Subject: Steering servo for 1/14 scale cars

Hello,

We supply components to makers of radio-controlled cars. One of them needs a five-wire steering servo for its 1/14 scale range, 200,000 a year. The control circuit sits in the car's receiver. Two wires drive the servo; three read its shaft's position as a voltage, from a 3.3 V supply that gives 1 mA at most.

The car is fixed. Its pocket is 28.5 by 14.7 mm and 22 mm deep, with a 6 mm cable slot, open at the top, in one end. The servo hangs by ears on M2 screws 34 mm apart, in 4 mm rubber grommets. The shaft stands 7 mm from their midpoint, toward the slot, and its tip 14.8 mm above the mounting face. The 15 mm horn has 46 splines, 5.9 mm across and 3.5 mm deep, and a 2 mm tapping screw. The receiver has a five-pin PH header, 2.0 mm pitch; allow 60 mm of free lead.

At 4.8 V we need 0.2 N m at stall for no more than 4.6 W, and 60° in 0.15 s unloaded. A fresh pack gives 6 V. In normal driving the link pushes with 4 N. Some cars swing the horn 80° each way. Free play at the horn should stay under 3°, and the mass under 18 g. People press the horn on with a thumb, up to 50 N, and tug the leads with 10 N. The cars run on dusty paths and damp grass, but not in water. Motor noise must not upset the radio.

We mould small plastic parts, head small pins and assemble by hand. Our moulds open straight, without side cores, and we can't hold a moulded bore closer than a band of about 0.065 mm. Parts and labour together should cost no more than €1.50.

Regards,
Purchasing

The designer's answer:

**What the car asks of the servo**

A stall of 0.2 N m on a 15 mm horn is 13 N at the link. Normal driving takes 4 N × 15 mm = 0.06 N m. A 6 V pack adds a quarter to every stall load. The thumb's 50 N acts along the shaft, so it needs a path of its own.

**Fitting a gearbox into the pocket**

1. **Body.** The case is 28.2 × 14.2 mm at its widest, the lower seam. That leaves 0.15 mm at each end of the pocket and 0.25 mm at each side. Walls of 1.0 mm leave a gear room about 12 mm wide, so no wheel exceeds 11.6 mm.

2. **Motor.** I take a bought N20 can, 10 × 12 × 15 mm: 20,000 rpm, and 1.4 mN m and 0.95 A at stall on 4.8 V. It stands upright, so that all shafts are parallel. Lying down, it would need a crown or worm gear.

3. **Ratio.** Tooth counts of 57:10, 37:10, 27:8 and 21:7 give 213.5:1. At an assumed 90% a mesh, stall is 1.4 mN m × 213.5 × 0.9⁴ = 0.196 N m. Unloaded speed is 20,000 × 6 / 213.5 = 562°/s.

4. **Four meshes on three axes.** Three equal meshes would need about 6:1 each. With the last mesh's 7-tooth pinion of module 0.5, that means a 42-tooth wheel, 21 mm across: too wide. Four meshes in a row would put the output 6.65 + 3 × 7.145 = 28 mm from the motor: too long. So the gears are stacked. The first and third turn on one steel pin, and the second turns under the output gear on the output's axis.

**Teeth that grow with the torque**

5. **Sizes.** Modules run 0.2, 0.3, 0.4 and 0.5 mm, with faces of 0.8, 1.1, 2.1 and 4.1 mm. The last pinion gets 73 mN m on a base radius of 1.64 mm, which is 44 N on a tooth.

6. **Materials.** Metal gears would stand more, but they cost more and this shop can't cut them. All gears are moulded. I estimate 65 to 75 MPa at the roots of the last mesh, too much for unfilled acetal, which bears about 65. So the third gear is PBT-GF30 and the output gear PA6-GF30. The first and second gears are acetal, and the motor pinion is PA6.

**Reading the shaft without play**

7. **Sensor.** A 5 kΩ potentiometer draws 0.66 mA from 3.3 V, within the receiver's 1 mA. It sits under the output gear, on its axis. Beside it, on a gear of its own, the sensor would miss that mesh's backlash: 0.04 mm at 5 mm radius is nearly 0.5°. Its D-shaped shaft enters the output gear by 4.4 mm. Two ribs in the socket, crushed by 0.05 mm, take up the play.

8. **Thumb load.** A socket pressed tight onto the shaft would send the whole 50 N into the sensor. This one slides, with 0.4 mm free over the shaft's tip. After 0.07 mm the push passes through the second gear's hub to a boss on the case's deck. The hub's ring is 2.2 mm², so it sees 23 MPa.

9. **Stops.** The sensor's track reaches 110° each way. A nub on the output gear meets ribs in the top cover at 95°. They overlap by 0.8 × 1.8 = 1.4 mm²; 0.196 N m at 4.75 mm radius is 41 N, or 29 MPa.

**Holding the centres with moulded bores**

10. **Bearings.** Ball bearings would cut the play, but the €1.50 rules them out. The output's 5.9 mm journal runs in a 6.0 mm bore, 1.85 mm long. Taking the tooth and link forces in full, it bears 57 N, a mean of 5 MPa. The 0.1 mm of play is there because damp swells nylon. Bearings on steel have 0.04 mm.

11. **Case split.** Two halves split lengthwise would cut every bearing in two at the seam. Three tiers keep each bore whole. The middle case has a deck, with gears above it and the motor and sensor below. Four 1.4 × 23 mm screws from below clamp all three tiers. The case is PBT-GF30, which is stiff and takes up little water.

12. **Leads.** Five 0.8 mm leads pass between two jaws 0.68 mm apart at the lower seam. This 15% squeeze is the strain relief. A 100 nF capacitor across the motor's tags damps brush noise.

**Making**

- Case parts: moulded in straight-opening tools. Stepped lips 0.6 mm high close the seams against dust.
- Gears: moulded, with gates broken off in wells 0.3 mm deep so that no stub rubs.
- Bores that set the play: core pins fitted after the first shots, to bring the band onto the drawn sizes.
- Gear pin: 100Cr6, cut and pointed on the header, hardened and ground.
- Bought: motor, potentiometer, capacitor, screws, plug housing, contacts and wire.

**Assembly**

1. Press the gear pin into the deck; snap the potentiometer in from below.
2. Press the pinion onto the motor shaft, solder the capacitor on, and push the motor into its seat.
3. Grease and drop on the first, second and third gears.
4. Centre the sensor, back its body, and slide the output gear on to its set height.
5. Fit the top cover.
6. Solder the leads, which come with their plug, and lay them in the notch.
7. Close the bottom cover and drive the four screws.

In the car the servo is changed whole: horn screw, two ear screws, plug.

**Check against the brief**

- Pocket, ears, shaft position and horn: met as drawn. If the bottom cover shifts by its 0.1 mm of play, only 0.05 mm is left at one end of the pocket, so the moulded length must be checked. The body hangs 19.5 mm below the mounting face; the ribbon of leads is 4.1 mm wide, for the 6 mm slot; the splines are 3.9 mm long.
- Header and free lead: met, a PHR-5 plug and about 72 mm against 60.
- Stall torque: missed by calculation, at 0.196 N m, 2% short of 0.2; to be tested too, since it rests on the assumed efficiency. Before release the last two meshes must raise the ratio to about 250, since the second gear's wheel can't take more. That gives 1.4 mN m × 250 × 0.9⁴ = 0.23 N m, 15% to spare for the motor's fuse and a poorer efficiency, but tooth counts and root stresses must be worked out again.
- Power: 0.95 A × 4.8 V = 4.56 W by the motor's rating, only 1% under the limit; to be tested, and capped in the motor's order, since motors vary.
- Position signal: met, 0.66 mA from the 3.3 V supply.
- Speed: met by calculation against 0.15 s, 60° in 0.11 s, and in 60 × 250 / (20,000 × 6) = 0.125 s at 250:1.
- 4 N at the link: 31% of stall; motor heating to be tested.
- Travel: met, 90° each way under control against 80°.
- Free play: estimated at 1.9° as drawn. With every fit at its loose limit, about 0.26 mm of bearing play and 0.035 mm of backlash on the last wheel's 4.93 mm base radius give 3.4°, over the 3° allowed. Moulding can't hold the bores closer, so before release the third gear's bore and the top cover's two bearing bores must be reamed to within 0.01 mm of their drawn sizes, which leaves about 2.7°; to be tested.
- Mass: met by estimate, 15.5 g against 18.
- 50 N thumb: the hub takes it, at 23 MPa against acetal's 65, but the deck's bending must be worked out, and the sensor still feels the socket's sliding force, 7 to 14 N. To be tested.
- 10 N tug: the grip is estimated at 16 N; to be tested.
- Dust, damp and radio noise: to be tested. There is no gasket.
- 6 V: the last mesh has margin, 75 × 1.25 = 94 MPa against about 110, but at 250:1 the output gear's roots would see 75 × 250 / 213.5 × 1.25 = 110 MPa, about the limit of damp PA6-GF30; the second gear's wheel reaches about the limit of acetal at stall. Both gears need a stronger material, such as the third gear's PBT-GF30. To be tested.
- Tooling: met. All moulds open straight, and no bore has limits closer than 0.065 mm.
- Cost: not costed; parts and labour must be priced against the €1.50 before release. Moulded gears, plain bearings and one set of four screws serve it.

**Weak spots still open**

- There is no clutch. A crash, or a run into a stop at full speed, can strip teeth. The buyer must say whether the car has a servo saver and keeps off the stops; if not, a clutch must be added.
- With all play taken up, the last mesh has barely more than one tooth pair in contact. The teeth for 250:1 must overlap more.
- At the tight ends of the limits the journal keeps only 0.02 mm dry and could bind when damp, so its bore must be reamed, as above, and the output gear made of PBT-GF30, which swells less.
- If the sensor's push fits come out loose, a thumb can drag it down by 0.1 to 0.2 mm; they must be made to hold 14 N.
- Nothing in the servo limits a stall; the receiver must cut it within seconds. If it doesn't, 6 V × 1.19 A = 7.1 W can heat the motor until it burns someone or starts a fire, so this one can't stay: before release a resettable fuse must go in series with the motor, and trip in time in a stall test at 4.8 and at 6 V, yet hold through normal driving on a hot day, or the car loses its steering. Its rating and its place in the case are still to be worked out.

The model that follows still has the old ratio, fits and gear materials, and no fuse.

design.py (build123d, millimetres) builds the pieces and their assembly, and ends with product, the parts list, where each made piece names the folder of its shop programs. Its other words: bodies: what moves as one, the first standing still; joins: how the copies of a body hold; joints: a tree, each at 0 in the pose drawn; stops: copies that meet at the end of a range; couples: gears, screws, belts and cables; cables: drawn only; order: each copy with the way it comes from, and how far; show: about six seconds of the product at work; stands: false if it is held, hung or bolted down; mounted: what a wall, door or bench holds; part_of: the larger machine; carries: the load of its use; yearly: how many are made in a year; spec: the ratings, loads, sizes and flows of such a product; drives: what moves each axis; tools: tool points with their payload; tolerances: datums, sizes and fits that matter, by piece. Part 1 of 2:

FILE: design.py
"""Five-wire steering servo for a 1/14 scale radio-controlled car: motor, four spur meshes and a potentiometer in a case of three tiers."""

import math
from collections import namedtuple

from build123d import *


# Case; heights from the screw heads under it
LENGTH = 28.2  # at the lower seam, where the draft leaves the case largest
WIDTH = 14.2  # the output shaft stands as far from the sides as from the end wall
CORNER_R = 0.8
DRAFT = 0.5
SLOPE = math.tan(math.radians(DRAFT))
WALL = 1.0
INSIDE_R = 0.3
LOWER_SEAM = 6.5
UPPER_SEAM = 19.5
SEAM_BREAK = 0.1
EDGE_R = 0.2  # on the low roof and its shoulders
LIP_H = 0.6  # stepped joint at both seams
SKIRT = 0.45  # the outer step of that joint
LIP_PLAY = 0.1  # a side
PAD_W, PAD_PITCH_X, PAD_PITCH_Y = 2.5, 9.0, 5.0  # pads on the upper lip take up that play, and centre the top cover
RUNNING_PLAY = 0.04  # on the diameter of each bearing on steel; ground core pins form the bores, and are fitted to 0.01
JOURNAL_PLAY = 0.1  # more in the top cover, so that the nylon shaft still turns freely when damp has swollen it
GRIP = 0.02  # of a push fit: on the diameter of a seat, and a side on pads and ribs
CRUSH = 0.04  # of a ridge or wedge that gives way at assembly
LEAD_IN, SMALL_LEAD_IN = 0.3, 0.15
# Limits of the moulded fits that set the output's play and grip, under and over the size as drawn
BORE_LIMITS, JOURNAL_LIMITS, SLIP_LIMITS, PRESS_LIMITS = (-0.03, 0.035), (-0.04, 0.04), (-0.02, 0.045), (-0.01, 0.055)

# Top cover; heights from the upper seam
TOP_LENGTH = LENGTH - 2 * SLOPE * (UPPER_SEAM - LOWER_SEAM)
TOP_WIDTH = WIDTH - 2 * SLOPE * (UPPER_SEAM - LOWER_SEAM)
CROWN_H = 10.5
CROWN_CHAMFER = 0.7
ROOF_H = 7.5
SHOULDER_H = 5.5
SHOULDER_FROM_X = -4.6
TURRET_R, TURRET_BLEND_R = 3.8, 0.4
PIP_D, PIP_H, PIP_EDGE_R = 2.3, 0.4, 0.25
HUMP_W, HUMP_R = 10.5, 0.4
HUMP_END_X = -12.0
HUMP_LEAN = 28
RECESS_L, RECESS_W, RECESS_DEPTH = 7.0, 8.5, 0.6
EAR_SPAN, EAR_T, EAR_R, EAR_ROOT_R = 40.0, 1.6, 1.0, 0.2
EAR_PITCH, EAR_HOLE_D, EAR_SLOT_W = 34.0, 4.0, 2.4  # for M2 screws in rubber grommets
PIN_BOSS_D, PIN_BOSS_H, PIN_SOCKET_DEPTH = 3.0, 0.9, 1.6
JOURNAL_BOSS_D, JOURNAL_BOSS_H = 7.4, 1.0
STOP_L, STOP_FROM_R, STOP_TO_R = 1.6, 3.0, 6.2  # ribs from that boss to the walls

# Middle case and bottom cover
MIDDLE_H = UPPER_SEAM - LOWER_SEAM
DECK_Z, DECK_T = 18.2, 1.0  # sunk below the upper seam, to make room for wide teeth
RIB_T, RIB_H, RIB_Y, RIB_PLAY = 0.9, 7.0, 1.8, 0.12  # partition and ribs of the motor's pocket
RELIEF_W, MOTOR_PLAY = 4.6, 0.15  # the side walls stand back from the motor's can, by that much a side
PIN_SEAT_D, PIN_SEAT_DEPTH = 3.0, 3.1
BEARING_BOSS_D, BEARING_BOSS_GAP = 3.6, 0.15  # on the deck, cut back by that much from the first wheel
POT_SEAT_D, POT_SEAT_H = 6.0, 0.8
POCKET_X, POCKET_H = 2.3, 3.0  # four ribs clock the potentiometer
GATE_PAD_D, GATE_PAD_X = 2.4, -10.8  # clear of the wheels
BASE_Z = 0.15  # the screw heads stand out of the underside by that much
FLOOR_Z = BASE_Z + WALL
RIDGE_R, RIDGE_L, RIDGE_W, RIDGE_LEAN = 1.4, 1.2, 0.7, 25  # under the motor
BASE_EDGE_R = 0.3
HEAD_RECESS = 3.3

# Case screws
SCREW_X, SCREW_Y = 12.3, 5.3
SCREW_D, SCREW_L, SCREW_THREAD_L, SCREW_PITCH = 1.4, 23.0, 6.0, 0.45  # shank
HEAD_D, HEAD_H = 2.3, 0.7
SCREW_CLEAR_D, SCREW_PILOT_D, SCREW_LEAD_IN = 1.5, 1.23, 0.1
SHOULDER_PILOT_DEPTH, CROWN_PILOT_DEPTH = 4.2, 8.5  # deep enough to core each boss
POST_R, LIP_POST_R, BOSS_R = 1.44, 1.48, 1.4  # round the screws: in the bay, at the two lips and in the top cover
SCREWS = [(i * SCREW_X, j * SCREW_Y) for i in (-1, 1) for j in (-1, 1)]

# Gear train, 213.5 to 1; the teeth grow with the torque
# A flank runs from foot_d to tip_d. Below foot_d the gap is one full radius, and each tip keeps a land of at least a quarter module.
Teeth = namedtuple("Teeth", "count shift foot_d tip_d")
Mesh = namedtuple("Mesh", "module pinion wheel width way")  # way: from the pinion to its wheel, in degrees
FIRST = Mesh(0.2, Teeth(10, 0.5, 1.88, 2.56), Teeth(57, -0.8, 10.87, 11.5), 0.8, 0)  # motor to first gear
SECOND = Mesh(0.3, Teeth(10, 0.5, 2.82, 3.85), Teeth(37, -0.22, 10.62, 11.6), 1.1, 0)
THIRD = Mesh(0.4, Teeth(8, 0.6, 2.98, 4.34), Teeth(27, -0.22, 10.24, 11.5), 2.1, 180)
LAST = Mesh(0.5, Teeth(7, 0.4, 3.24, 4.81), Teeth(21, -0.1, 9.89, 11.34), 4.1, 0)  # third gear to output
PRESSURE_ANGLE = math.radians(20)
THINNING = 0.015  # off each tooth; with the shifts it leaves 0.03 to 0.04 of backlash at these centres
MOTOR_CENTRES, CENTRES = 6.65, 7.145
FLANK_POINTS = 6
RATIO = math.prod(mesh.wheel.count / mesh.pinion.count for mesh in (FIRST, SECOND, THIRD, LAST))

# The three upright axes
OUTPUT_X = 7.0
PIN_X = OUTPUT_X - CENTRES
MOTOR_X = PIN_X - MOTOR_CENTRES

# The stack of gears, by their undersides
DECK_GAP, WHEEL_GAP, END_PLAY, FILM = 0.3, 0.4, 0.1, 0.02  # FILM: the grease between two faces that slide
FIRST_Z = DECK_Z + DECK_GAP
SECOND_Z = FIRST_Z + FIRST.width + WHEEL_GAP
THIRD_Z = SECOND_Z + SECOND.width + WHEEL_GAP
OUTPUT_Z = THIRD_Z + THIRD.width + WHEEL_GAP
CEILING_Z = UPPER_SEAM + CROWN_H - WALL
THRUST_D, THRUST_H = 2.4, 0.15
WELL_D, WELL_DEPTH, WELL_R, WELLS, WELL_ANGLE = 1.2, 0.3, 2.7, 3, 60  # each gate breaks off in a well, below the running face
PIN_D, PIN_L, PIN_CHAMFER = 1.2, 14.5, 0.15
PIN_GRIP, PIN_SLIP = 0.01, 0.01  # on the diameter, in the deck and in the top cover; more grip would split the boss
PINION_GAP, PINION_CAP_T, PINION_GRIP = 0.2, 0.8, 0.01

# Output shaft
TIP_Z = 34.3
SPLINE_D, SPLINE_ROOT_D, SPLINE_TEETH, SPLINE_L = 5.9, 5.6, 46, 3.9  # takes the car's own 46-tooth horn or servo saver
GROOVE_ROOT_W, GROOVE_ANGLE = 0.07, 70
TIP_R = 0.5
HORN_PILOT_D, HORN_PILOT_DEPTH = 1.7, 5.0  # for the horn's 2 mm tapping screw
COLLAR_D = 7.2
NUB_W, NUB_FROM_R, NUB_TO_R, NUB_GAP = 2.8, 3.85, 5.65, 0.2
CORING_W, CORING_DEPTH, SPOKE_W = 1.3, 2.4, 1.8
TRAVEL, STOP_ANGLE = 90, 95  # each way: under control, and up to the stops; the sensor's track goes to 110
HORN_R = 15.0  # of the car's steering horn

# Motor, N20 can
MOTOR_D, MOTOR_FLATS, MOTOR_L, MOTOR_CAP_L = 12.0, 10.0, 15.0, 1.2
NOSE_D, NOSE_H = 4.0, 0.7
MOTOR_SHAFT_D, MOTOR_SHAFT_L = 1.0, 2.7
KNURL_L, KNURL_H, KNURL_RIBS = 1.4, 0.04, 8
ARMATURE_D, ARMATURE_L, ARMATURE_Z, AIR_GAP = 7.0, 9.5, -1.4, 0.2
TAG_W, TAG_T, TAG_L, TAG_Y = 1.5, 0.25, 0.9, 4.2
MOTOR_Z = DECK_Z - DECK_T
PINION_Z = MOTOR_Z + NOSE_H + PINION_GAP
PINION_L = MOTOR_Z + MOTOR_SHAFT_L + PINION_CAP_T - PINION_Z
MOTOR_RPM, MOTOR_STALL_NM, MESH_EFFICIENCY = 20000, 0.0014, 0.9
STALL_NM = MOTOR_STALL_NM * RATIO * MESH_EFFICIENCY**4

# Noise capacitor
CAPACITOR_L, CAPACITOR_W, CAPACITOR_T, CAPACITOR_X, CAPACITOR_RISE = 2.6, 3.6, 1.6, 6.6, 0.3
LEG_D, LEG_ROOT_Y, LEG_KNEE_X = 0.4, 0.8, 1.2
TAG_JOINT_Z = MOTOR_Z - MOTOR_L - TAG_L / 2

# Potentiometer
POT_L, POT_W, POT_H, POT_BASE_T = 9.0, 7.8, 4.4, 1.0
POT_BUSH_D, POT_BUSH_H, POT_COLLAR_T = 4.0, 0.7, 0.4
POT_SHAFT_D, POT_FLAT, FLAT_L = 1.4, 0.4, 2.6
KEY_L, KEY_PLAY, KEY_END_ROOM = 4.4, 0.02, 0.4  # of the shaft in the output gear: its length, its play on the diameter, and the room over its tip and shoulder
KEY_RIB_H, KEY_RIB_PITCH = 0.15, 0.9  # crush ribs on the socket's flat; the core pin is fitted so that the greased shaft slides at 7 to 14 N
KEY_RIB_L, KEY_RIB_LAND, KEY_RIB_CRUSH = 1.3, 0.1, 0.05  # from the socket's floor, across the crest, and into the shaft
LUG_W, LUG_T, LUG_Y, LUG_BARB, LUG_HEAD_H, LUG_PLAY = 2.4, 0.6, 5.0, 0.35, 0.9, 0.2
BARB_RISE = 0.12  # the barbs slope underneath, so that the lugs draw the body up against its seat
TERMINAL_W, TERMINAL_T, TERMINAL_L, TERMINAL_PITCH, TERMINAL_X = 1.0, 0.3, 3.4, 2.0, -3.6
POT_Z = MOTOR_Z - POT_SEAT_H

# Plug: JST PHR-5 housing with SPH-002T contacts
WAYS, PLUG_PITCH = 5, 2.0
PLUG_W, PLUG_H, PLUG_FRONT, PLUG_BACK = 10.6, 6.85, 1.6, 1.3
FLANGE_W, FLANGE_H, FLANGE_RAMP, FLANGE_FRONT = 11.8, 1.1, 0.9, 2.7
GUIDE_W, GUIDE_T, GUIDE_NOSE = 0.6, 0.5, 0.3
CONTACT_W, CONTACT_T, CONTACT_L, CONTACT_BOX_L, CONTACT_Z = 1.4, 1.9, 5.7, 1.8, 0.6
CRIMP_L, CELL_PLAY, HEADER_PIN = 2.8, 0.1, 0.5
LANCE_W, LANCE_SLIT, LANCE_BARB, LANCE_STEP = 1.1, 0.25, 0.3, 0.15
WINDOW_W, WINDOW_H = 0.85, 1.4
PLUG_AT, PLUG_LEAN = (36.6, 0, 44.0), -14

# Leads
LEAD_D, LEAD_PITCH = 0.8, 0.82
LEAD_COLOURS = ["#6b4230", "#d9a21b", "#e6e6ea", "#c0392b", "#151515"]  # brown, yellow, white, red, black
LEAD_BEND_R, LOOP_Z = 3.0, 4.3  # the sensor's leads hang in a slack loop
LEAD_RISE_X = 5.0  # where the motor's leads leave the floor
NOTCH_W, NOTCH_H = WAYS * LEAD_PITCH + 0.3, 0.85 * LEAD_D  # squeezes the ribbon by 15%, as strain relief
JAW_L, JAW_R = 2.4, 0.3  # the two jaws of that grip, rounded at both ends
JAW_X = LENGTH / 2 - JAW_L
# Middle of the ribbon: x, z and its twist out of the level
RIBBON = [(18.7, 7.3, 18), (23.5, 5.5, 26), (28.9, 3.9, 26), (35.0, 2.3, 23), (39.8, 3.6, 13), (43.4, 6.3, 3),
          (45.0, 9.6, -14), (45.1, 14.0, -38), (43.9, 22.3, -48), (41.4, 28.8, -54), (38.4, 33.3, -75)]
# Where the leads fan out: z, and the x of each
FAN = [(38.0, (34.5, 35.4, 36.3, 37.6, 38.8)), (41.2, (33.3, 34.9, 36.2, 37.8, 39.4))]

ON_BASE = (Align.CENTER, Align.CENTER, Align.MIN)
UNDER_TOP = (Align.CENTER, Align.CENTER, Align.MAX)


def level(z):
    """A sketch plane at height z, for features that rise."""
    return Plane.XY.offset(z)


def hanging(z):
    """The same, for features that hang down."""
    return Plane((0, 0, z), x_dir=(1, 0, 0), z_dir=(0, 0, -1))


def case_outline(z, inset):
    """The case's outline at height z, that far inside its outline at the lower seam."""
    with BuildSketch(level(z)) as outline:
        RectangleRounded(LENGTH - 2 * inset, WIDTH - 2 * inset, max(CORNER_R - inset, INSIDE_R))
    return outline.sketch


def hollow(inset, post_r, depth):
    """The room inside the walls, from its mouth at z = 0 upward, with a post round each corner screw."""
    reach = 2.0

    def is_corner(edge):
        """Along the ceiling, or upright where a post meets a wall."""
        x, y, z = edge.center()
        return z > depth - INSIDE_R or z > INSIDE_R and (abs(x) > SCREW_X + INSIDE_R or abs(y) > SCREW_Y + INSIDE_R)

    with BuildPart() as room:
        with BuildSketch():
            Rectangle(LENGTH - 2 * inset, WIDTH - 2 * inset)
        extrude(amount=depth, taper=DRAFT)
        with BuildSketch(hanging(depth)):
            root_r = post_r + SLOPE * depth
            with GridLocations(2 * (SCREW_X + reach), 2 * (SCREW_Y + reach), 2, 2):
                RectangleRounded(2 * (reach + root_r), 2 * (reach + root_r), root_r)
        extrude(amount=depth, taper=DRAFT, mode=Mode.SUBTRACT)
        fillet(room.edges().filter_by(is_corner), INSIDE_R)
    return room.part


def cored_hole(d, depth, lead_in=LEAD_IN, draft=SLOPE):
    """A core pin from z = 0 upward, d across at its root, with a lead-in at the hole's mouth."""
    with BuildPart() as pin:
        with BuildSketch(Plane.XZ):
            Polygon((0, 0), (d / 2 + lead_in, 0), (d / 2, lead_in), (d / 2 - draft * (depth - lead_in), depth), (0, depth), align=None)
        revolve(axis=Axis.Z)
    return pin.part


def seat(d, depth):
    """A full round seat or bearing from z = 0 upward, without draft."""
    return cored_hole(d, depth, lead_in=SMALL_LEAD_IN, draft=0)


def motor_relief(depth):
    """Room for the round sides of the motor's can, from its mouth at z = 0 upward."""
    with BuildPart() as relief:
        with BuildSketch():
            RectangleRounded(RELIEF_W, MOTOR_D + 2 * (MOTOR_PLAY + SLOPE * depth), 2 * INSIDE_R)
        extrude(amount=depth, taper=DRAFT)
    return relief.part


def ribbon_way():
    """The gap between the jaws, centred on the seam at z = 0 and flared at both ends."""
    with BuildPart() as way:
        with BuildSketch(Plane.XZ):
            with Locations((JAW_X + JAW_L / 2, 0)):
                Rectangle(JAW_L + 2 * WALL, NOTCH_H + 2 * JAW_R)
                with GridLocations(0, NOTCH_H + WALL, 1, 2):
                    RectangleRounded(JAW_L + SEAM_BREAK, WALL, JAW_R, mode=Mode.SUBTRACT)
        extrude(amount=NOTCH_W / 2, both=True)
    return way.part


def gear_outline(mesh, teeth, first_tooth):
    """Involute spur teeth with full round roots; the first points that many degrees from +x."""
    pitch_r = mesh.module * teeth.count / 2
    base_r = pitch_r * math.cos(PRESSURE_ANGLE)
    thickness = mesh.module * (math.pi / 2 + 2 * teeth.shift * math.tan(PRESSURE_ANGLE)) - THINNING

    def involute(angle):
        return math.tan(angle) - angle

    def flank_angle(r):
        return math.acos(min(base_r / r, 1))

    def half_tooth(r):
        return thickness / (2 * pitch_r) + involute(PRESSURE_ANGLE) - involute(flank_angle(r))

    def point(r, angle):
        return (r * math.cos(angle), r * math.sin(angle))

    foot_r, tip_r = teeth.foot_d / 2, teeth.tip_d / 2
    radii = [foot_r + (tip_r - foot_r) * (k / (FLANK_POINTS - 1)) ** 1.5 for k in range(FLANK_POINTS)]
    step = 2 * math.pi / teeth.count
    with BuildSketch() as outline:
        with BuildLine():
            for at in (math.radians(first_tooth) + k * step for k in range(teeth.count)):
                rising = [point(r, at - half_tooth(r)) for r in radii]
                falling = [point(r, at + half_tooth(r)) for r in reversed(radii)]
                Spline(*rising)
                Line(rising[-1], falling[0])
                Spline(*falling)
                inward = point(-1, at + half_tooth(foot_r) - flank_angle(foot_r))
                TangentArc(falling[-1], point(foot_r, at + step - half_tooth(foot_r)), tangent=inward)
        make_face()
    return outline.sketch


def pinion_outline(mesh):
    """A tooth points at the wheel."""
    return gear_outline(mesh, mesh.pinion, mesh.way)


def wheel_outline(mesh):
    """A gap faces the pinion."""
    return gear_outline(mesh, mesh.wheel, mesh.way + 180 + 180 / mesh.wheel.count)


def gate_well():
    """From z = 0 upward."""
    with BuildPart() as well:
        Cone(WELL_D / 2, WELL_D / 2 - WELL_DEPTH / 3, WELL_DEPTH, align=ON_BASE)
    return well.part


def key_socket():
    """A D in which the potentiometer's shaft slides, so that the case takes the thrust.

    Two short, blunt ribs on its flat hold the shaft against the back of the bore, on the gear's axis, and keep the feedback free of play.
    """
    flat_z, depth = KEY_L - FLAT_L + KEY_END_ROOM, KEY_L + KEY_END_ROOM
    bore_d, crest, rib_z = POT_SHAFT_D + KEY_PLAY, POT_FLAT - KEY_RIB_CRUSH, depth - KEY_RIB_L
    flat_x = crest + KEY_RIB_H
    with BuildPart() as flat:
        with BuildSketch(Plane.XZ):
            Polygon((bore_d, flat_z), (bore_d / 2 + KEY_PLAY, flat_z), (flat_x, flat_z + LEAD_IN), (flat_x, rib_z - LEAD_IN),
                    (crest, rib_z), (crest, depth), (bore_d, depth), align=None)
        extrude(amount=bore_d, both=True)
        with BuildSketch(level(flat_z)):
            with Locations((flat_x, 0)):
                Rectangle(bore_d, bore_d, align=(Align.MIN, Align.CENTER))
                with GridLocations(0, KEY_RIB_PITCH, 1, 2):
                    Trapezoid(KEY_RIB_LAND + 2 * KEY_RIB_H, KEY_RIB_H, 45, rotation=90, align=(Align.CENTER, Align.MIN))
        extrude(amount=depth - flat_z, mode=Mode.INTERSECT)
    with BuildPart() as socket:
        with Locations((KEY_PLAY / 2, 0)):
            add(seat(bore_d, depth))
        add(flat.part, mode=Mode.SUBTRACT)
    return socket.part


def shoulder_wedge(drop):
    """All that lies above the roof's sloping shoulders, lowered by drop."""
    run = TOP_LENGTH / 2 + SHOULDER_FROM_X
    with BuildPart() as wedge:
        with BuildSketch(Plane.XZ):
            Polygon((SHOULDER_FROM_X, ROOF_H - drop), (SHOULDER_FROM_X - run, ROOF_H - drop), (SHOULDER_FROM_X - run, SHOULDER_H - drop), align=None)
        extrude(amount=WIDTH, both=True)
    return wedge.part


def turret_blend():
    """Rounds the corner between the turret and the end of the deck, on the +y side, up through their chamfer."""
    x = -TURRET_BLEND_R
    y = math.sqrt((TURRET_R + TURRET_BLEND_R) ** 2 - (x - PIN_X) ** 2)
    face, back = TURRET_BLEND_R + 2 * SLOPE * (CROWN_H - ROOF_H), TURRET_BLEND_R + WALL
    with BuildPart() as blend:
        with BuildSketch(Plane.XZ.offset(-y)):
            with Locations((x, 0)):
                Polygon((face, ROOF_H), (back, ROOF_H), (back, CROWN_H), (face + CROWN_CHAMFER, CROWN_H), (face, CROWN_H - CROWN_CHAMFER), align=None)
        revolve(axis=Axis((x, y, 0), (0, 0, -1)), revolution_arc=90)
    return blend.part


def crown():
    """The raised, chamfered deck over the output gear, with the turret over the last pinion."""
    foot = ROOF_H - 2 * EDGE_R
    inset = SLOPE * (MIDDLE_H + foot)
    rise = CROWN_H - foot
    length, width = LENGTH / 2 - inset, WIDTH - 2 * inset
    with BuildPart() as deck:
        with BuildSketch(level(foot)):
            with Locations((length / 2, 0)):
                Rectangle(length, width)
        extrude(amount=rise)
        chamfer(deck.edges().group_by(Axis.Z)[-1], CROWN_CHAMFER)
        with BuildSketch(level(foot)):
            with Locations((length / 2, 0)):
                RectangleRounded(length, width, CORNER_R - inset)
        extrude(amount=rise, taper=DRAFT, mode=Mode.INTERSECT)
        with BuildSketch(Plane.XZ):
            with Locations((PIN_X, foot)):
                Polygon((0, 0), (TURRET_R + SLOPE * rise, 0), (TURRET_R, rise - CROWN_CHAMFER), (TURRET_R - CROWN_CHAMFER, rise), (0, rise), align=None)
        revolve(axis=Axis((PIN_X, 0, 0), (0, 0, 1)))
        blend = add(turret_blend())
        mirror(blend, about=Plane.XZ)
        with Locations((PIN_X, 0, CROWN_H)):
            Cylinder(PIP_D / 2, PIP_H, align=ON_BASE)
        fillet(deck.edges().group_by(Axis.Z)[-1], PIP_EDGE_R)
    return deck.part


def hump():
    """The level middle of the low roof, with its slanted end."""
    foot = ROOF_H - SHOULDER_H
    with BuildPart() as block:
        for z, run, side in ((SHOULDER_H, foot * math.tan(math.radians(HUMP_LEAN)), 2 * SLOPE * foot), (ROOF_H, 0, 0)):
            with BuildSketch(level(z)):
                with Locations((HUMP_END_X - run, 0)):
                    RectangleRounded(SHOULDER_FROM_X + WALL - HUMP_END_X + run, HUMP_W + 2 * side, HUMP_R, align=(Align.MIN, Align.CENTER))
        loft(ruled=True)
        fillet(block.edges().group_by(Axis.Z)[-1], EDGE_R)
    return block.part


def gear_room():
    """The hollow of the top cover."""
    ceiling = CROWN_H - WALL
    low_ceiling = ROOF_H - RECESS_DEPTH - WALL
    with BuildPart() as headroom:
        with BuildSketch(Plane.XZ):
            Polygon((-LENGTH, 0), (LENGTH, 0), (LENGTH, CROWN_H), (WALL + SLOPE * CROWN_H, CROWN_H), (WALL, ROOF_H - WALL),
                    (SHOULDER_FROM_X + WALL, ROOF_H - WALL), (SHOULDER_FROM_X, low_ceiling), (-LENGTH, low_ceiling), align=None)
        extrude(amount=WIDTH, both=True)
        add(shoulder_wedge(WALL), mode=Mode.SUBTRACT)
        with BuildSketch():
            with Locations((SHOULDER_FROM_X - RECESS_L, 0)):
                Rectangle(RECESS_L, 2 * (SCREW_Y - BOSS_R) - WALL, align=(Align.MIN, Align.CENTER))
        extrude(amount=low_ceiling, taper=2 * DRAFT)
        with Locations((PIN_X, 0)):
            Cone(TURRET_R - WALL + SLOPE * ceiling, TURRET_R - WALL, ceiling, align=ON_BASE)
    with BuildPart() as room:
        add(hollow(SLOPE * MIDDLE_H + WALL, BOSS_R, ceiling))
        add(headroom.part, mode=Mode.INTERSECT)
    return room.part


def make_top_cover():
    inset = SLOPE * MIDDLE_H
    ceiling = CROWN_H - WALL
    with BuildPart() as cover:
        extrude(case_outline(0, inset), amount=ROOF_H, taper=DRAFT)
        add(shoulder_wedge(0), mode=Mode.SUBTRACT)
        fillet(cover.edges().filter_by(lambda edge: edge.center().Z > SHOULDER_H - EDGE_R and abs(edge.center().X - SHOULDER_FROM_X) > EDGE_R), EDGE_R)
        add(hump())
        add(crown())
        with BuildSketch(level(ROOF_H)):
            with Locations((SHOULDER_FROM_X, 0)):
                RectangleRounded(RECESS_L, RECESS_W, HUMP_R, align=(Align.MAX, Align.CENTER))
        extrude(amount=-RECESS_DEPTH, mode=Mode.SUBTRACT)
        # Ears
        with BuildSketch():
            RectangleRounded(EAR_SPAN, TOP_WIDTH, EAR_R)
        extrude(amount=EAR_T, taper=DRAFT)
        with BuildSketch():
            with GridLocations(EAR_PITCH, 0, 2, 1):
                Circle(EAR_HOLE_D / 2)
            with GridLocations(EAR_SPAN, 0, 2, 1):
                Rectangle(EAR_SPAN - EAR_PITCH, EAR_SLOT_W)
        extrude(amount=EAR_T, mode=Mode.SUBTRACT)
        root_x = TOP_LENGTH / 2 - SLOPE * EAR_T
        with BuildSketch(Plane.XZ):
            with Locations((root_x, EAR_T)):
                Rectangle(2 * EAR_ROOT_R, 2 * EAR_ROOT_R)
            with Locations((root_x + EAR_ROOT_R, EAR_T + EAR_ROOT_R)):
                Circle(EAR_ROOT_R, mode=Mode.SUBTRACT)
            mirror(about=Plane.YZ)
        extrude(amount=WIDTH / 2 - CORNER_R, both=True)
        # Gear room, and the step that takes the middle case's lip
        add(gear_room(), mode=Mode.SUBTRACT)
        extrude(case_outline(0, inset + SKIRT), amount=LIP_H, mode=Mode.SUBTRACT)
        for x, y in SCREWS:
            with Locations((x, y, LIP_H)):
                add(cored_hole(SCREW_PILOT_D, CROWN_PILOT_DEPTH if x > 0 else SHOULDER_PILOT_DEPTH, lead_in=SMALL_LEAD_IN), mode=Mode.SUBTRACT)
        # Bearing of the output shaft, and two stops for the output gear's nub
        with BuildSketch(level(ceiling)):
            with Locations((OUTPUT_X, 0)):
                Circle(JOURNAL_BOSS_D / 2)
            for side in (-1, 1):
                with Locations(Location((OUTPUT_X, 0), side * STOP_ANGLE)):
                    with Locations((STOP_FROM_R, side * (NUB_W + STOP_L) / 2)):
                        Rectangle(STOP_TO_R - STOP_FROM_R, STOP_L, align=(Align.MIN, Align.CENTER))
        extrude(amount=-JOURNAL_BOSS_H)
        with Locations((OUTPUT_X, 0, ceiling - JOURNAL_BOSS_H)):
            add(seat(SPLINE_D + JOURNAL_PLAY, JOURNAL_BOSS_H + WALL), mode=Mode.SUBTRACT)
        # Upper seat of the gear pin
        with Locations((PIN_X, 0, ceiling - PIN_BOSS_H)):
            Cylinder(PIN_BOSS_D / 2, PIN_BOSS_H, align=ON_BASE)
            add(seat(PIN_D + PIN_SLIP, PIN_SOCKET_DEPTH), mode=Mode.SUBTRACT)
    return cover.part


def fitting_pads():
    """They stand out of the upper lip, and press lightly into the top cover's step."""
    with BuildPart() as pads:
        extrude(case_outline(MIDDLE_H, SLOPE * MIDDLE_H + SKIRT - GRIP), amount=LIP_H)
        chamfer(pads.edges().group_by(Axis.Z)[-1], SMALL_LEAD_IN)
        with BuildSketch(level(MIDDLE_H)):
            with GridLocations(PAD_PITCH_X, 0, 3, 1):
                Rectangle(PAD_W, WIDTH)
            with GridLocations(0, PAD_PITCH_Y, 1, 2):
                Rectangle(LENGTH, PAD_W)
        extrude(amount=LIP_H, mode=Mode.INTERSECT)
    return pads.part


def make_middle_case():
    inset = SLOPE * MIDDLE_H
    deck = DECK_Z - LOWER_SEAM
    under_deck = deck - DECK_T
    with BuildPart() as case:
        extrude(case_outline(0, 0), amount=MIDDLE_H, taper=DRAFT)
        chamfer(case.edges().group_by(Axis.Z)[-1], SEAM_BREAK)
        # Lip with its pads, and the well over the deck
        extrude(case_outline(MIDDLE_H, inset + SKIRT + LIP_PLAY), amount=LIP_H)
        chamfer(case.edges().group_by(Axis.Z)[-1], SMALL_LEAD_IN)
        add(fitting_pads())
        with Locations(Location((0, 0, MIDDLE_H + LIP_H), (180, 0, 0))):
            add(hollow(inset + WALL, LIP_POST_R, MIDDLE_H + LIP_H - deck), mode=Mode.SUBTRACT)
        # Bay of motor and potentiometer, and the step that takes the bottom cover's lip
        add(hollow(WALL, POST_R, under_deck), mode=Mode.SUBTRACT)
        with Locations((MOTOR_X, 0)):
            add(motor_relief(under_deck), mode=Mode.SUBTRACT)
        extrude(case_outline(0, SKIRT), amount=LIP_H, mode=Mode.SUBTRACT)
        # A partition and two ribs hold the motor's flats, and the deck its nose
        with BuildSketch(hanging(under_deck)):
            flat = (MOTOR_FLATS + RIB_PLAY) / 2
            with Locations((MOTOR_X + flat, 0)):
                Rectangle(RIB_T + 2 * SLOPE * RIB_H, WIDTH - WALL, align=(Align.MIN, Align.CENTER))
            with Locations((MOTOR_X - flat, RIB_Y), (MOTOR_X - flat, -RIB_Y)):
                Rectangle(1.6 * WALL, RIB_T + 2 * SLOPE * RIB_H, align=(Align.MAX, Align.CENTER))
        extrude(amount=RIB_H, taper=DRAFT)
        with BuildSketch(Plane.XZ):
            with Locations((MOTOR_X, under_deck - RIB_H)):
                Trapezoid(MOTOR_FLATS + 3 * LEAD_IN, 3 * LEAD_IN, 65, align=(Align.CENTER, Align.MIN))
        extrude(amount=RIB_Y + RIB_T + LEAD_IN, both=True, mode=Mode.SUBTRACT)
        with Locations((MOTOR_X, 0, under_deck)):
            add(seat(NOSE_D - GRIP, DECK_T), mode=Mode.SUBTRACT)
        # Lower seat of the gear pin; the first gear rests on its pad
        with Locations((PIN_X, 0, under_deck)):
            Cone(PIN_SEAT_D / 2 - 0.05, PIN_SEAT_D / 2, PIN_SEAT_DEPTH + WALL - DECK_T, align=UNDER_TOP)
        with Locations((PIN_X, 0, deck)):
            Cylinder(THRUST_D / 2, DECK_GAP - FILM, align=ON_BASE)
        with Locations(Location((PIN_X, 0, deck + DECK_GAP - FILM), (180, 0, 0))):
            add(seat(PIN_D - PIN_GRIP, PIN_SEAT_DEPTH + DECK_GAP - FILM), mode=Mode.SUBTRACT)
        # Lower bearing of the output: the deck bears the potentiometer's shaft, and its boss takes a push on the horn through the second gear's hub
        boss_h = SECOND_Z - FILM - DECK_Z
        with BuildSketch(level(deck)):
            with Locations((OUTPUT_X, 0)):
                Circle(BEARING_BOSS_D / 2)
            with Locations((PIN_X, 0)):
                Circle(FIRST.wheel.tip_d / 2 + BEARING_BOSS_GAP, mode=Mode.SUBTRACT)
        extrude(amount=boss_h)
        with Locations((OUTPUT_X, 0, under_deck)):
            add(seat(POT_SHAFT_D + RUNNING_PLAY, DECK_T + boss_h), mode=Mode.SUBTRACT)
        # Pocket of the potentiometer: a seat for its bush, four ribs along its sides and slots for its lugs
        with Locations((OUTPUT_X, 0, under_deck - POT_SEAT_H)):
            Cylinder(POT_SEAT_D / 2, POT_SEAT_H, align=ON_BASE)
            add(seat(POT_BUSH_D - GRIP, POT_SEAT_H), mode=Mode.SUBTRACT)
        with BuildSketch(*[Plane.YZ.offset(OUTPUT_X + side * POCKET_X) for side in (-1, 1)]):
            face, root, tip = POT_W / 2 - GRIP, (WIDTH - WALL) / 2, under_deck - POCKET_H
            Polygon((face, under_deck), (face, tip + 2 * LEAD_IN), (face + LEAD_IN, tip), (root, tip), (root, under_deck), align=None)
            mirror(about=Plane.YZ)
        extrude(amount=RIB_T / 2, both=True)
        slot_w = LUG_T + LUG_BARB + LUG_PLAY
        with Locations((OUTPUT_X, 0, under_deck)):
            with GridLocations(0, 2 * LUG_Y - slot_w, 1, 2):
                Box(LUG_W + LUG_PLAY, slot_w, DECK_T, align=ON_BASE, mode=Mode.SUBTRACT)
        with Locations((GATE_PAD_X, 0, deck)):
            Cylinder(GATE_PAD_D / 2, LIP_H, align=ON_BASE)
        # Screw ways, cored from both ends
        mouth_d = SCREW_CLEAR_D + SLOPE * MIDDLE_H
        with Locations(*[(x, y, LIP_H) for x, y in SCREWS]):
            add(cored_hole(mouth_d, MIDDLE_H / 2, lead_in=SCREW_LEAD_IN), mode=Mode.SUBTRACT)
        with Locations(*[(x, y, MIDDLE_H + LIP_H) for x, y in SCREWS]):
            Cone(SCREW_CLEAR_D / 2, mouth_d / 2, MIDDLE_H / 2, align=UNDER_TOP, mode=Mode.SUBTRACT)
        # Upper jaw of the ribbon's grip; it passes through the bottom cover's lip
        with BuildSketch(hanging(under_deck)):
            draft = SLOPE * under_deck
            with Locations((JAW_X - draft, 0)):
                Rectangle(JAW_L + draft - SKIRT / 2, NOTCH_W - 2 * (LIP_PLAY - draft), align=(Align.MIN, Align.CENTER))
        extrude(amount=under_deck, taper=DRAFT)
        add(ribbon_way(), mode=Mode.SUBTRACT)
    return case.part


def make_bottom_cover():
    pad = HEAD_RECESS + WALL
    with BuildPart() as cover:
        extrude(hanging(LOWER_SEAM) * case_outline(0, 0), amount=LOWER_SEAM - BASE_Z, taper=DRAFT)
        chamfer(cover.edges().group_by(Axis.Z)[-1], SEAM_BREAK)
        with BuildSketch():
            with GridLocations(LENGTH, WIDTH, 2, 2):
                RectangleRounded(2 * HEAD_RECESS, 2 * HEAD_RECESS, HEAD_RECESS - (LENGTH / 2 - SCREW_X))
        extrude(amount=HEAD_H, mode=Mode.SUBTRACT)
        fillet(cover.edges().group_by(Axis.Z)[0], BASE_EDGE_R)
        # Lip and hollow
        extrude(case_outline(LOWER_SEAM, SKIRT + LIP_PLAY), amount=LIP_H)
        chamfer(cover.edges().group_by(Axis.Z)[-1], SMALL_LEAD_IN)
        with Locations(Location((0, 0, LOWER_SEAM + LIP_H), (180, 0, 0))):
            add(hollow(WALL, LIP_POST_R, LOWER_SEAM + LIP_H - FLOOR_Z), mode=Mode.SUBTRACT)
            with Locations((MOTOR_X, 0)):
                add(motor_relief(LOWER_SEAM + LIP_H - TAG_JOINT_Z), mode=Mode.SUBTRACT)
        # The floor rises over each screw head's recess
        with BuildSketch(level(WALL)):
            with GridLocations(LENGTH - pad - WALL / 2, WIDTH - pad - WALL / 2, 2, 2):
                RectangleRounded(pad - WALL / 2, pad - WALL / 2, WALL)
        extrude(amount=HEAD_H)
        with Locations(*[(x, y, HEAD_H) for x, y in SCREWS]):
            way = LOWER_SEAM + LIP_H - HEAD_H
            Cone(SCREW_CLEAR_D / 2, SCREW_CLEAR_D / 2 + SLOPE * way, way, align=ON_BASE, mode=Mode.SUBTRACT)
        # Three ridges give way under the motor as the screws close the case, and keep it against the deck
        with BuildSketch(level(FLOOR_Z)):
            with Locations((MOTOR_X, 0)):
                with PolarLocations(RIDGE_R, 3):
                    Rectangle(RIDGE_L, RIDGE_W)
        extrude(amount=MOTOR_Z - MOTOR_L - NOSE_H + CRUSH - FLOOR_Z, taper=RIDGE_LEAN)
        # Lower jaw of the ribbon's grip, and the notch in the lip
        with BuildSketch(level(FLOOR_Z)):
            draft = SLOPE * (LOWER_SEAM - FLOOR_Z)
            with Locations((JAW_X - draft, 0)):
                Rectangle(JAW_L + draft - SKIRT, NOTCH_W - 2 * (LIP_PLAY - draft), align=(Align.MIN, Align.CENTER))
        extrude(amount=LOWER_SEAM - FLOOR_Z, taper=DRAFT)
        with Locations((0, 0, LOWER_SEAM)):
            add(ribbon_way(), mode=Mode.SUBTRACT)
        with Locations((JAW_X + JAW_L / 2, 0, LOWER_SEAM - NOTCH_H / 2)):
            Box(JAW_L + 2 * WALL, NOTCH_W, NOTCH_H + LIP_H, align=ON_BASE, mode=Mode.SUBTRACT)
    return cover.part


def compound_gear(driven, driving, height, shaft_d):
    """The wheel of one mesh with the pinion of the next on top, which ends in a thrust face at that height."""
    with BuildPart() as gear:
        extrude(wheel_outline(driven), amount=driven.width)
        extrude(pinion_outline(driving), amount=height - THRUST_H)
        Cylinder(THRUST_D / 2, height, align=ON_BASE)
        with PolarLocations(WELL_R, WELLS, start_angle=WELL_ANGLE):
            add(gate_well(), mode=Mode.SUBTRACT)
        add(seat(shaft_d + RUNNING_PLAY, height), mode=Mode.SUBTRACT)
    return gear.part


def make_first_gear():
    return compound_gear(FIRST, SECOND, THIRD_Z - FIRST_Z - FILM, PIN_D)


def make_second_gear():
    return compound_gear(SECOND, THIRD, OUTPUT_Z - SECOND_Z - END_PLAY / 2, POT_SHAFT_D)


def make_third_gear():
    return compound_gear(THIRD, LAST, CEILING_Z - PIN_BOSS_H - THIRD_Z - END_PLAY, PIN_D)


def output_coring():
    """Three pockets between the spokes that take the gates."""
    with BuildPart() as coring:
        with BuildSketch(Plane.XZ) as section:
            with Locations((WELL_R, 0)):
                Trapezoid(CORING_W, CORING_DEPTH, 87, align=(Align.CENTER, Align.MIN))
            fillet(section.vertices().group_by(Axis.Y)[-1], 0.4)
        revolve(axis=Axis.Z)
        with BuildSketch():
            with PolarLocations(WELL_R, WELLS, start_angle=WELL_ANGLE):
                Rectangle(2 * CORING_W, SPOKE_W)
        extrude(amount=CORING_DEPTH, taper=-2 * DRAFT, mode=Mode.SUBTRACT)
    return coring.part


def make_output_gear():
    ceiling, tip = CEILING_Z - OUTPUT_Z, TIP_Z - OUTPUT_Z
    with BuildPart() as gear:
        # Journal and splined shaft
        Cylinder(SPLINE_D / 2, tip, align=ON_BASE)
        fillet(gear.edges().group_by(Axis.Z)[-1], TIP_R)
        with BuildSketch(level(tip - SPLINE_L)):
            depth = (SPLINE_D - SPLINE_ROOT_D) / 2
            root, mouth = GROOVE_ROOT_W / 2, GROOVE_ROOT_W / 2 + depth * math.tan(math.radians(GROOVE_ANGLE / 2))
            with PolarLocations(SPLINE_ROOT_D / 2, SPLINE_TEETH):
                Polygon((0, -root), (depth, -mouth), (depth, mouth), (0, root), align=None)
        extrude(amount=SPLINE_L, mode=Mode.SUBTRACT)
        with Locations(Location((0, 0, tip), (180, 0, 0))):
            add(cored_hole(HORN_PILOT_D, HORN_PILOT_DEPTH), mode=Mode.SUBTRACT)
        # Wheel, thrust collar and stop nub; the nub stands on teeth that never mesh
        extrude(wheel_outline(LAST), amount=LAST.width)
        Cylinder(COLLAR_D / 2, ceiling - JOURNAL_BOSS_H - END_PLAY, align=ON_BASE)
        with BuildSketch():
            Circle(NUB_TO_R)
            Circle(NUB_FROM_R, mode=Mode.SUBTRACT)
            Rectangle(NUB_TO_R + WALL, NUB_W, align=(Align.MIN, Align.CENTER), mode=Mode.INTERSECT)
        extrude(amount=ceiling - NUB_GAP)
        # Coring, gate wells and the socket for the potentiometer's shaft
        add(output_coring(), mode=Mode.SUBTRACT)
        with PolarLocations(WELL_R, WELLS, start_angle=WELL_ANGLE):
            add(gate_well(), mode=Mode.SUBTRACT)
        add(key_socket(), mode=Mode.SUBTRACT)
    return gear.part


def make_motor_pinion():
    """Its cap stops on the end of the shaft and takes one central gate, so that no knit line crosses the press fit."""
    with BuildPart() as pinion:
        extrude(pinion_outline(FIRST), amount=PINION_L)
        add(seat(MOTOR_SHAFT_D - PINION_GRIP, PINION_L - PINION_CAP_T), mode=Mode.SUBTRACT)
        with Locations(Location((0, 0, PINION_L), (180, 0, 0))):
            add(gate_well(), mode=Mode.SUBTRACT)
    return pinion.part


def make_gear_pin():
    with BuildPart() as pin:
        Cylinder(PIN_D / 2, PIN_L, align=ON_BASE)
        chamfer(pin.edges().filter_by(GeomType.CIRCLE), PIN_CHAMFER)
    return pin.part


def motor_outline(z):
    with BuildSketch(level(z)) as outline:
        Circle(MOTOR_D / 2)
        Rectangle(MOTOR_FLATS, MOTOR_D, mode=Mode.INTERSECT)
        fillet(outline.vertices(), 0.6)
    return outline.sketch


def make_motor():
    """Can, brush cap and tags; the front face is z = 0."""
    with BuildPart() as motor:
        extrude(motor_outline(0), amount=MOTOR_CAP_L - MOTOR_L)
        fillet(motor.edges().group_by(Axis.Z)[-1], 0.4)
        extrude(-motor_outline(MOTOR_CAP_L - MOTOR_L).face(), amount=MOTOR_CAP_L, taper=4)
        Cylinder(NOSE_D / 2, NOSE_H, align=ON_BASE)
        with Locations((0, 0, -MOTOR_L)):
            Cylinder(NOSE_D / 2, NOSE_H, align=UNDER_TOP)
            with GridLocations(0, 2 * TAG_Y, 1, 2):
                Box(TAG_W, TAG_T, TAG_L, align=UNDER_TOP)
        with Locations((0, 0, -MOTOR_L)):
            Cylinder(MOTOR_SHAFT_D / 2 + FILM, MOTOR_L + NOSE_H, align=ON_BASE, mode=Mode.SUBTRACT)
        with Locations((0, 0, ARMATURE_Z + 2 * AIR_GAP)):
            Cylinder(ARMATURE_D / 2 + AIR_GAP, MOTOR_L - MOTOR_CAP_L + ARMATURE_Z, align=UNDER_TOP, mode=Mode.SUBTRACT)
    return motor.part


def make_motor_rotor():
    """Shaft with a straight knurl for the pinion, three-pole armature and commutator."""
    with BuildPart() as rotor:
        with Locations((0, 0, MOTOR_SHAFT_L)):
            Cylinder(MOTOR_SHAFT_D / 2, MOTOR_L + MOTOR_SHAFT_L - FILM, align=UNDER_TOP)
        chamfer(rotor.edges().filter_by(GeomType.CIRCLE), 0.1)
        with BuildSketch(hanging(MOTOR_SHAFT_L - LEAD_IN)):
            with PolarLocations(MOTOR_SHAFT_D / 2 - KNURL_H, KNURL_RIBS):
                RegularPolygon(2 * KNURL_H, 4)
        extrude(amount=KNURL_L)
        with BuildSketch(hanging(ARMATURE_Z)):
            Circle(ARMATURE_D / 2)
            with PolarLocations(ARMATURE_D / 2, 3, start_angle=60):
                Rectangle(ARMATURE_D / 2, 0.9, mode=Mode.SUBTRACT)
        extrude(amount=ARMATURE_L)
        with Locations((0, 0, ARMATURE_Z - ARMATURE_L)):
            Cylinder(MOTOR_SHAFT_D, 2.4, align=UNDER_TOP)
    return rotor.part


def make_capacitor():
    """Lies beside the brush cap; its legs pass under it, and end against the inner faces of the motor's tags."""
    foot_y = TAG_Y - TAG_T / 2 - LEG_D / 2
    with BuildPart() as capacitor:
        with Locations((CAPACITOR_X, 0, CAPACITOR_RISE)):
            Box(CAPACITOR_L, CAPACITOR_W, CAPACITOR_T)
        fillet(capacitor.edges(), 0.6)
        for side in (-1, 1):
            with BuildLine() as leg:
                FilletPolyline((CAPACITOR_X, side * LEG_ROOT_Y), (LEG_KNEE_X, side * foot_y), (-TAG_W / 2, side * foot_y), radius=0.6)
            with BuildSketch(Plane(leg.line @ 0, z_dir=leg.line % 0)):
                Circle(LEG_D / 2)
            sweep(path=leg.line)
    return capacitor.part


def make_potentiometer():
    """Body with bush, clip lugs and three terminals; the face against its seat is z = 0."""
    with BuildPart() as pot:
        with BuildSketch():
            RectangleRounded(POT_L, POT_W, 1.2)
        extrude(amount=-POT_H)
        Cylinder(POT_BUSH_D / 2, POT_BUSH_H, align=ON_BASE)
        chamfer(pot.edges().group_by(Axis.Z)[-1], SMALL_LEAD_IN)
        with BuildSketch(Plane.YZ):
            inner, barb = LUG_Y - LUG_T, DECK_Z - POT_Z - CRUSH
            top = barb + LUG_HEAD_H
            Polygon((0, -POT_H), (LUG_Y, -POT_H), (LUG_Y, barb), (LUG_Y + LUG_BARB, barb + BARB_RISE), (LUG_Y + LUG_BARB, barb + 2 * BARB_RISE),
                    (LUG_Y - 0.15, top), (inner, top), (inner, POT_BASE_T - POT_H), (0, POT_BASE_T - POT_H), align=None)
            mirror(about=Plane.YZ)
        extrude(amount=LUG_W / 2, both=True)
        with Locations((TERMINAL_X, 0, -POT_H)):
            with GridLocations(0, TERMINAL_PITCH, 1, 3):
                Box(TERMINAL_T, TERMINAL_W, TERMINAL_L, align=UNDER_TOP)
        with Locations((0, 0, -POT_H)):
            Cylinder(POT_SHAFT_D / 2 + FILM, POT_H + POT_BUSH_H, align=ON_BASE, mode=Mode.SUBTRACT)
        with Locations((0, 0, POT_BUSH_H)):
            Cylinder(THRUST_D / 2 + 0.1, POT_COLLAR_T + FILM, align=UNDER_TOP, mode=Mode.SUBTRACT)
    return pot.part


def make_potentiometer_shaft():
    """Two collars keep it in the body. It runs in the deck, carries the second gear, and keys into the output gear by its flat."""
    flat_z = OUTPUT_Z + KEY_L - FLAT_L - POT_Z
    with BuildPart() as shaft:
        with Locations((0, 0, -POT_H - FILM)):
            Cylinder(THRUST_D / 2, POT_COLLAR_T, align=UNDER_TOP)
            Cylinder(POT_SHAFT_D / 2, flat_z + POT_H + FILM, align=ON_BASE)
        with Locations((0, 0, POT_BUSH_H)):
            Cylinder(THRUST_D / 2, POT_COLLAR_T, align=UNDER_TOP)
        with BuildSketch(level(flat_z)):
            Circle(POT_SHAFT_D / 2)
            with Locations((POT_FLAT, 0)):
                Rectangle(POT_SHAFT_D, 2 * POT_SHAFT_D, align=(Align.MIN, Align.CENTER), mode=Mode.SUBTRACT)
        extrude(amount=FLAT_L)
        chamfer(shaft.edges().group_by(Axis.Z)[-1], 0.1)
    return shaft.part

def make_case_screw():
    """Pan head with a PH00 cross recess; the shank points to -z."""
    with BuildPart() as screw:
        Cylinder(HEAD_D / 2, HEAD_H, align=ON_BASE)
        fillet(screw.edges().group_by(Axis.Z)[-1], 0.4)
        Cylinder(SCREW_D / 2, SCREW_L, align=UNDER_TOP)
        chamfer(screw.edges().group_by(Axis.Z)[0], 0.25)
        for plane in (Plane.XZ, Plane.YZ):
            with BuildSketch(plane):
                Polygon((-0.7, HEAD_H), (-0.25, 0.05), (0.25, 0.05), (0.7, HEAD_H), align=None)
            extrude(amount=0.16, both=True, mode=Mode.SUBTRACT)
    return screw.part


def make_plug_housing():
    """The leads enter at z = 0; the contact windows face -y."""
    window_z = CONTACT_Z + CONTACT_L - CONTACT_BOX_L
    cell_t = CONTACT_T + CELL_PLAY
    with BuildPart() as plug:
        with BuildSketch(Plane.XZ.offset(-PLUG_BACK)):
            Polygon((0, 0), (FLANGE_W / 2, 0), (FLANGE_W / 2, FLANGE_H), (PLUG_W / 2, FLANGE_H + FLANGE_RAMP), (PLUG_W / 2, PLUG_H), (0, PLUG_H), align=None)
            mirror(about=Plane.YZ)
        extrude(amount=PLUG_BACK + PLUG_FRONT)
        # Finger ledge along the front, and the step in which the lances lie
        with BuildSketch(Plane.YZ):
            Polygon((-PLUG_FRONT, 0), (-PLUG_FRONT, FLANGE_H + 0.3), (-FLANGE_FRONT, FLANGE_H - 0.3), (-FLANGE_FRONT, 0), align=None)
        extrude(amount=FLANGE_W / 2, both=True)
        with BuildSketch(Plane.YZ):
            Polygon((-PLUG_FRONT, FLANGE_H + FLANGE_RAMP), (LANCE_STEP - PLUG_FRONT, window_z + LANCE_SLIT), (-PLUG_FRONT, window_z + LANCE_SLIT), align=None)
        extrude(amount=FLANGE_W / 2, both=True, mode=Mode.SUBTRACT)
        # Guide ribs with their lead-in, and the ramped bar between them, on the back
        crest = PLUG_BACK + GUIDE_T
        with BuildSketch(Plane.YZ.offset(-PLUG_PITCH), Plane.YZ.offset(PLUG_PITCH)):
            Polygon((PLUG_BACK, 0), (crest, 0), (crest, PLUG_H - GUIDE_NOSE), (crest - GUIDE_NOSE, PLUG_H), (PLUG_BACK, PLUG_H), align=None)
        extrude(amount=GUIDE_W / 2, both=True)
        with BuildSketch(Plane.YZ):
            Polygon((PLUG_BACK, 0), (crest, 0), (crest, FLANGE_H - 0.3), (PLUG_BACK, FLANGE_H + 0.3), align=None)
        extrude(amount=PLUG_PITCH, both=True)
        # Cells, and the mouths for the header's pins
        with GridLocations(PLUG_PITCH, 0, WAYS, 1):
            Box(CONTACT_W + CELL_PLAY, cell_t, CONTACT_Z + CONTACT_L, align=ON_BASE, mode=Mode.SUBTRACT)
            Box(HEADER_PIN + 2 * CELL_PLAY, HEADER_PIN + 2 * CELL_PLAY, PLUG_H, align=ON_BASE, mode=Mode.SUBTRACT)
        # A lance holds each contact; a window lies over its tip
        with BuildSketch(Plane.XZ.offset(cell_t / 2)):
            with GridLocations(PLUG_PITCH, 0, WAYS, 1):
                with Locations((0, window_z)):
                    Rectangle(WINDOW_W, WINDOW_H, align=(Align.CENTER, Align.MIN))
                    Rectangle(LANCE_W + 2 * LANCE_SLIT, LANCE_SLIT, align=(Align.CENTER, Align.MIN))
                    with GridLocations(LANCE_W + LANCE_SLIT, 0, 2, 1):
                        Rectangle(LANCE_SLIT, window_z - FLANGE_H - FLANGE_RAMP, align=(Align.CENTER, Align.MAX))
        extrude(amount=PLUG_FRONT, mode=Mode.SUBTRACT)
        with Locations((0, -PLUG_FRONT, window_z)):
            with GridLocations(PLUG_PITCH, 0, WAYS, 1):
                Box(LANCE_W + 2 * LANCE_SLIT, 0.3, WINDOW_H + 0.5, align=ON_BASE, mode=Mode.SUBTRACT)
        with BuildSketch(*[Plane.YZ.offset(way_x(k)) for k in range(WAYS)]):
            Polygon((-cell_t / 2, window_z - 1.0), (LANCE_BARB - CONTACT_T / 2, window_z - 0.15), (LANCE_BARB - CONTACT_T / 2, window_z), (-cell_t / 2, window_z), align=None)
        extrude(amount=LANCE_W / 2, both=True)
    return plug.part


def make_plug_contact():
    """Crimp barrel below, box for a 0.5 mm header pin above."""
    barrel_l = CONTACT_L - CONTACT_BOX_L
    with BuildPart() as contact:
        Cylinder(LEAD_D / 2 + 0.2, barrel_l, align=ON_BASE)
        Cylinder(LEAD_D / 2, CRIMP_L, align=ON_BASE, mode=Mode.SUBTRACT)
        with Locations((0, 0, barrel_l)):
            Box(CONTACT_W, CONTACT_T, CONTACT_BOX_L, align=ON_BASE)
        with Locations((0, 0, CONTACT_L)):
            Box(HEADER_PIN, CONTACT_T - 0.4, CONTACT_BOX_L - 0.2, align=UNDER_TOP, mode=Mode.SUBTRACT)
    return contact.part


def way_x(k):
    """Where the k-th contact lies across the plug."""
    return (k - (WAYS - 1) / 2) * PLUG_PITCH


def fit(x, z, d, limits):
    """The limits of an upright round face, d across, by a point on its axis."""
    return {"at": [x, 0, z], "d": d, "size": list(limits)}


PLUG = Location(PLUG_AT, (0, PLUG_LEAN, 0))


def lead(k):
    """Points and directions of the k-th lead, from its solder joint to its contact."""
    y = (k - (WAYS - 1) / 2) * LEAD_PITCH
    along, down = Vector(1, 0, 0), Vector(0, 0, -1)
    if k < 3:  # to the potentiometer
        x, terminal_y = OUTPUT_X + TERMINAL_X + (TERMINAL_T + LEAD_D) / 2, (k - 1) * TERMINAL_PITCH
        tip_z = POT_Z - POT_H - TERMINAL_L
        joint = Vector(x, terminal_y, tip_z + TERMINAL_L / 3)
        inside = [(joint, down), (Vector(x, (y + terminal_y) / 2, LOOP_Z + LEAD_BEND_R), Vector(0, y - terminal_y, -2 * LEAD_BEND_R)), (Vector(x + LEAD_BEND_R, y, LOOP_Z), along)]
    else:  # to the motor, round the capacitor and under the sensor's leads
        tag_y = (TAG_Y + (TAG_T + LEAD_D) / 2) * (-1 if k == 3 else 1)
        inside = [(Vector(MOTOR_X, tag_y, TAG_JOINT_Z), along), (Vector(MOTOR_X + MOTOR_FLATS / 2, tag_y, TAG_JOINT_Z), along), (Vector(LEAD_RISE_X, y, TAG_JOINT_Z), along)]
    notch = [(Vector(JAW_X, y, LOWER_SEAM), along), (Vector(LENGTH / 2, y, LOWER_SEAM), along)]
    middle = [Vector(LENGTH / 2, 0, LOWER_SEAM), *(Vector(x, 0, z) for x, z, _ in RIBBON), Vector(FAN[0][1][2], 0, FAN[0][0])]
    free = []
    for before, here, after, (_, _, twist) in zip(middle, middle[1:], middle[2:], RIBBON):
        heading = (after - before).normalized()
        across = Vector(0, 1, 0).rotate(Axis((0, 0, 0), heading), twist)
        free.append(here + across * y)
    free += [Vector(xs[k], 0, z) for z, xs in FAN]
    mouth, crimp = ((PLUG * Pos(way_x(k), 0, z)).position for z in (CONTACT_Z, CONTACT_Z + CRIMP_L))
    chain = [notch[-1][0], *free, mouth]
    outside = [(here, after - before) for before, here, after in zip(chain, chain[1:], chain[2:])]
    stations = inside + notch + outside + [(mouth, crimp - mouth), (crimp, crimp - mouth)]
    return [["case", [round(v, 3) for v in at], [round(v, 3) for v in way.normalized()]] for at, way in stations]


if __name__ == "__main__":
    case_screw, plug_contact = make_case_screw(), make_plug_contact()
    assembly = Compound(children=[
        Location((0, 0, LOWER_SEAM)) * make_middle_case(),  # Middle case-1
        Location((0, 0, UPPER_SEAM)) * make_top_cover(),  # Top cover-1
        Location((0, 0, 0)) * make_bottom_cover(),  # Bottom cover-1
        *[Location((x, y, HEAD_H), (180, 0, 0)) * case_screw for x, y in SCREWS],  # Case screw
        Location((MOTOR_X, 0, MOTOR_Z)) * make_motor(),  # Motor-1
        Location((MOTOR_X, 0, MOTOR_Z)) * make_motor_rotor(),  # Motor rotor-1
        Location((MOTOR_X, 0, PINION_Z)) * make_motor_pinion(),  # Motor pinion-1
        Location((MOTOR_X, 0, TAG_JOINT_Z)) * make_capacitor(),  # Capacitor-1
        Location((PIN_X, 0, DECK_Z - PIN_SEAT_DEPTH)) * make_gear_pin(),  # Gear pin-1
        Location((PIN_X, 0, FIRST_Z)) * make_first_gear(),  # First gear-1
        Location((OUTPUT_X, 0, SECOND_Z)) * make_second_gear(),  # Second gear-1
        Location((PIN_X, 0, THIRD_Z)) * make_third_gear(),  # Third gear-1
        Location((OUTPUT_X, 0, OUTPUT_Z)) * make_output_gear(),  # Output gear-1
        Location((OUTPUT_X, 0, POT_Z)) * make_potentiometer(),  # Potentiometer-1
        Location((OUTPUT_X, 0, POT_Z)) * make_potentiometer_shaft(),  # Potentiometer shaft-1
        PLUG * make_plug_housing(),  # Plug housing-1
        *[PLUG * Pos(way_x(k), 0, CONTACT_Z) * plug_contact for k in range(WAYS)],  # Plug contact
    ])

MOTOR = "brushed DC motor N20, 10 x 12 x 15, 4.8 to 6 V; at 4.8 V 20000 rpm, 0.95 A and 1.4 mN m at stall, knurled 1 mm shaft"
POTENTIOMETER = "servo potentiometer 5k linear, 220 degrees, 1.4 mm D shaft of hardened stainless steel, clip-in"
CASE_FINISH = "#1c1d1c plastic"
CONTACTS = [f"Plug contact-{k + 1}" for k in range(WAYS)]
CASE_SCREWS = [f"Case screw-{k + 1}" for k in range(len(SCREWS))]
UP, DOWN = [0, 0, 1], [0, 0, -1]
PLUG_DOWN = [-math.sin(math.radians(PLUG_LEAN)), 0, -math.cos(math.radians(PLUG_LEAN))]

product = {
    "name": "Five-wire RC steering servo",
    "yearly": 200000,
    "part_of": "1/14 scale radio-controlled car",
    "pieces": {
        "Top cover": {"folder": "top_cover", "material": "PBT-GF30", "finish": CASE_FINISH},
        "Middle case": {"folder": "middle_case", "material": "PBT-GF30", "finish": CASE_FINISH},
        "Bottom cover": {"folder": "bottom_cover", "material": "PBT-GF30", "finish": CASE_FINISH},
        # The last mesh carries 44 N at stall: 65 MPa at the pinion's roots and 75 at the wheel's, a quarter more at 6 V.
        # So these two are glass-filled, good for 130 and 110 MPa, and run in grease; the acetal pinion before them sees 40 MPa
        "Output gear": {"folder": "output_gear", "material": "PA6-GF30", "finish": "#d6d3b0 plastic"},
        "Third gear": {"folder": "third_gear", "material": "PBT-GF30", "finish": "white plastic"},
        "Second gear": {"folder": "second_gear", "material": "acetal (POM)", "finish": "white plastic"},
        "First gear": {"folder": "first_gear", "material": "acetal (POM)", "finish": "white plastic"},
        "Motor pinion": {"folder": "motor_pinion", "material": "PA6", "finish": "#e4e1c8 plastic"},
        "Gear pin": {"folder": "gear_pin", "material": "bearing steel 100Cr6", "finish": "steel"},
        "Case screw": {"bought": "pan head tapping screw for plastics 1.4 x 23, PH00, black", "material": "steel", "finish": "blackened steel", "grams": 0.25,
                       "threads": [{"male": True, "d": SCREW_D, "pitch": -SCREW_PITCH, "from": [0, 0, SCREW_THREAD_L - SCREW_L], "to": [0, 0, -SCREW_L]}]},
        "Motor": {"bought": MOTOR, "material": "steel", "finish": "zinc steel", "grams": 4.4},
        "Motor rotor": {"bought": MOTOR, "material": "steel", "finish": "steel", "grams": 1.6},
        "Capacitor": {"bought": "ceramic capacitor 100 nF 50 V, radial", "material": "ceramic", "finish": "#d9a441 plastic", "grams": 0.08},
        "Potentiometer": {"bought": POTENTIOMETER, "material": "PA6", "finish": "#1f9d55 plastic", "grams": 0.9},
        "Potentiometer shaft": {"bought": POTENTIOMETER, "material": "stainless steel 420", "finish": "steel", "grams": 0.2},
        "Plug housing": {"bought": "plug housing JST PHR-5, 2.0 mm pitch, 2 A", "material": "PA6", "finish": "#e3e3dc plastic", "grams": 0.15},
        "Plug contact": {"bought": "crimp socket contact JST SPH-002T, 2 A", "material": "phosphor bronze", "finish": "tin", "grams": 0.03},
    },
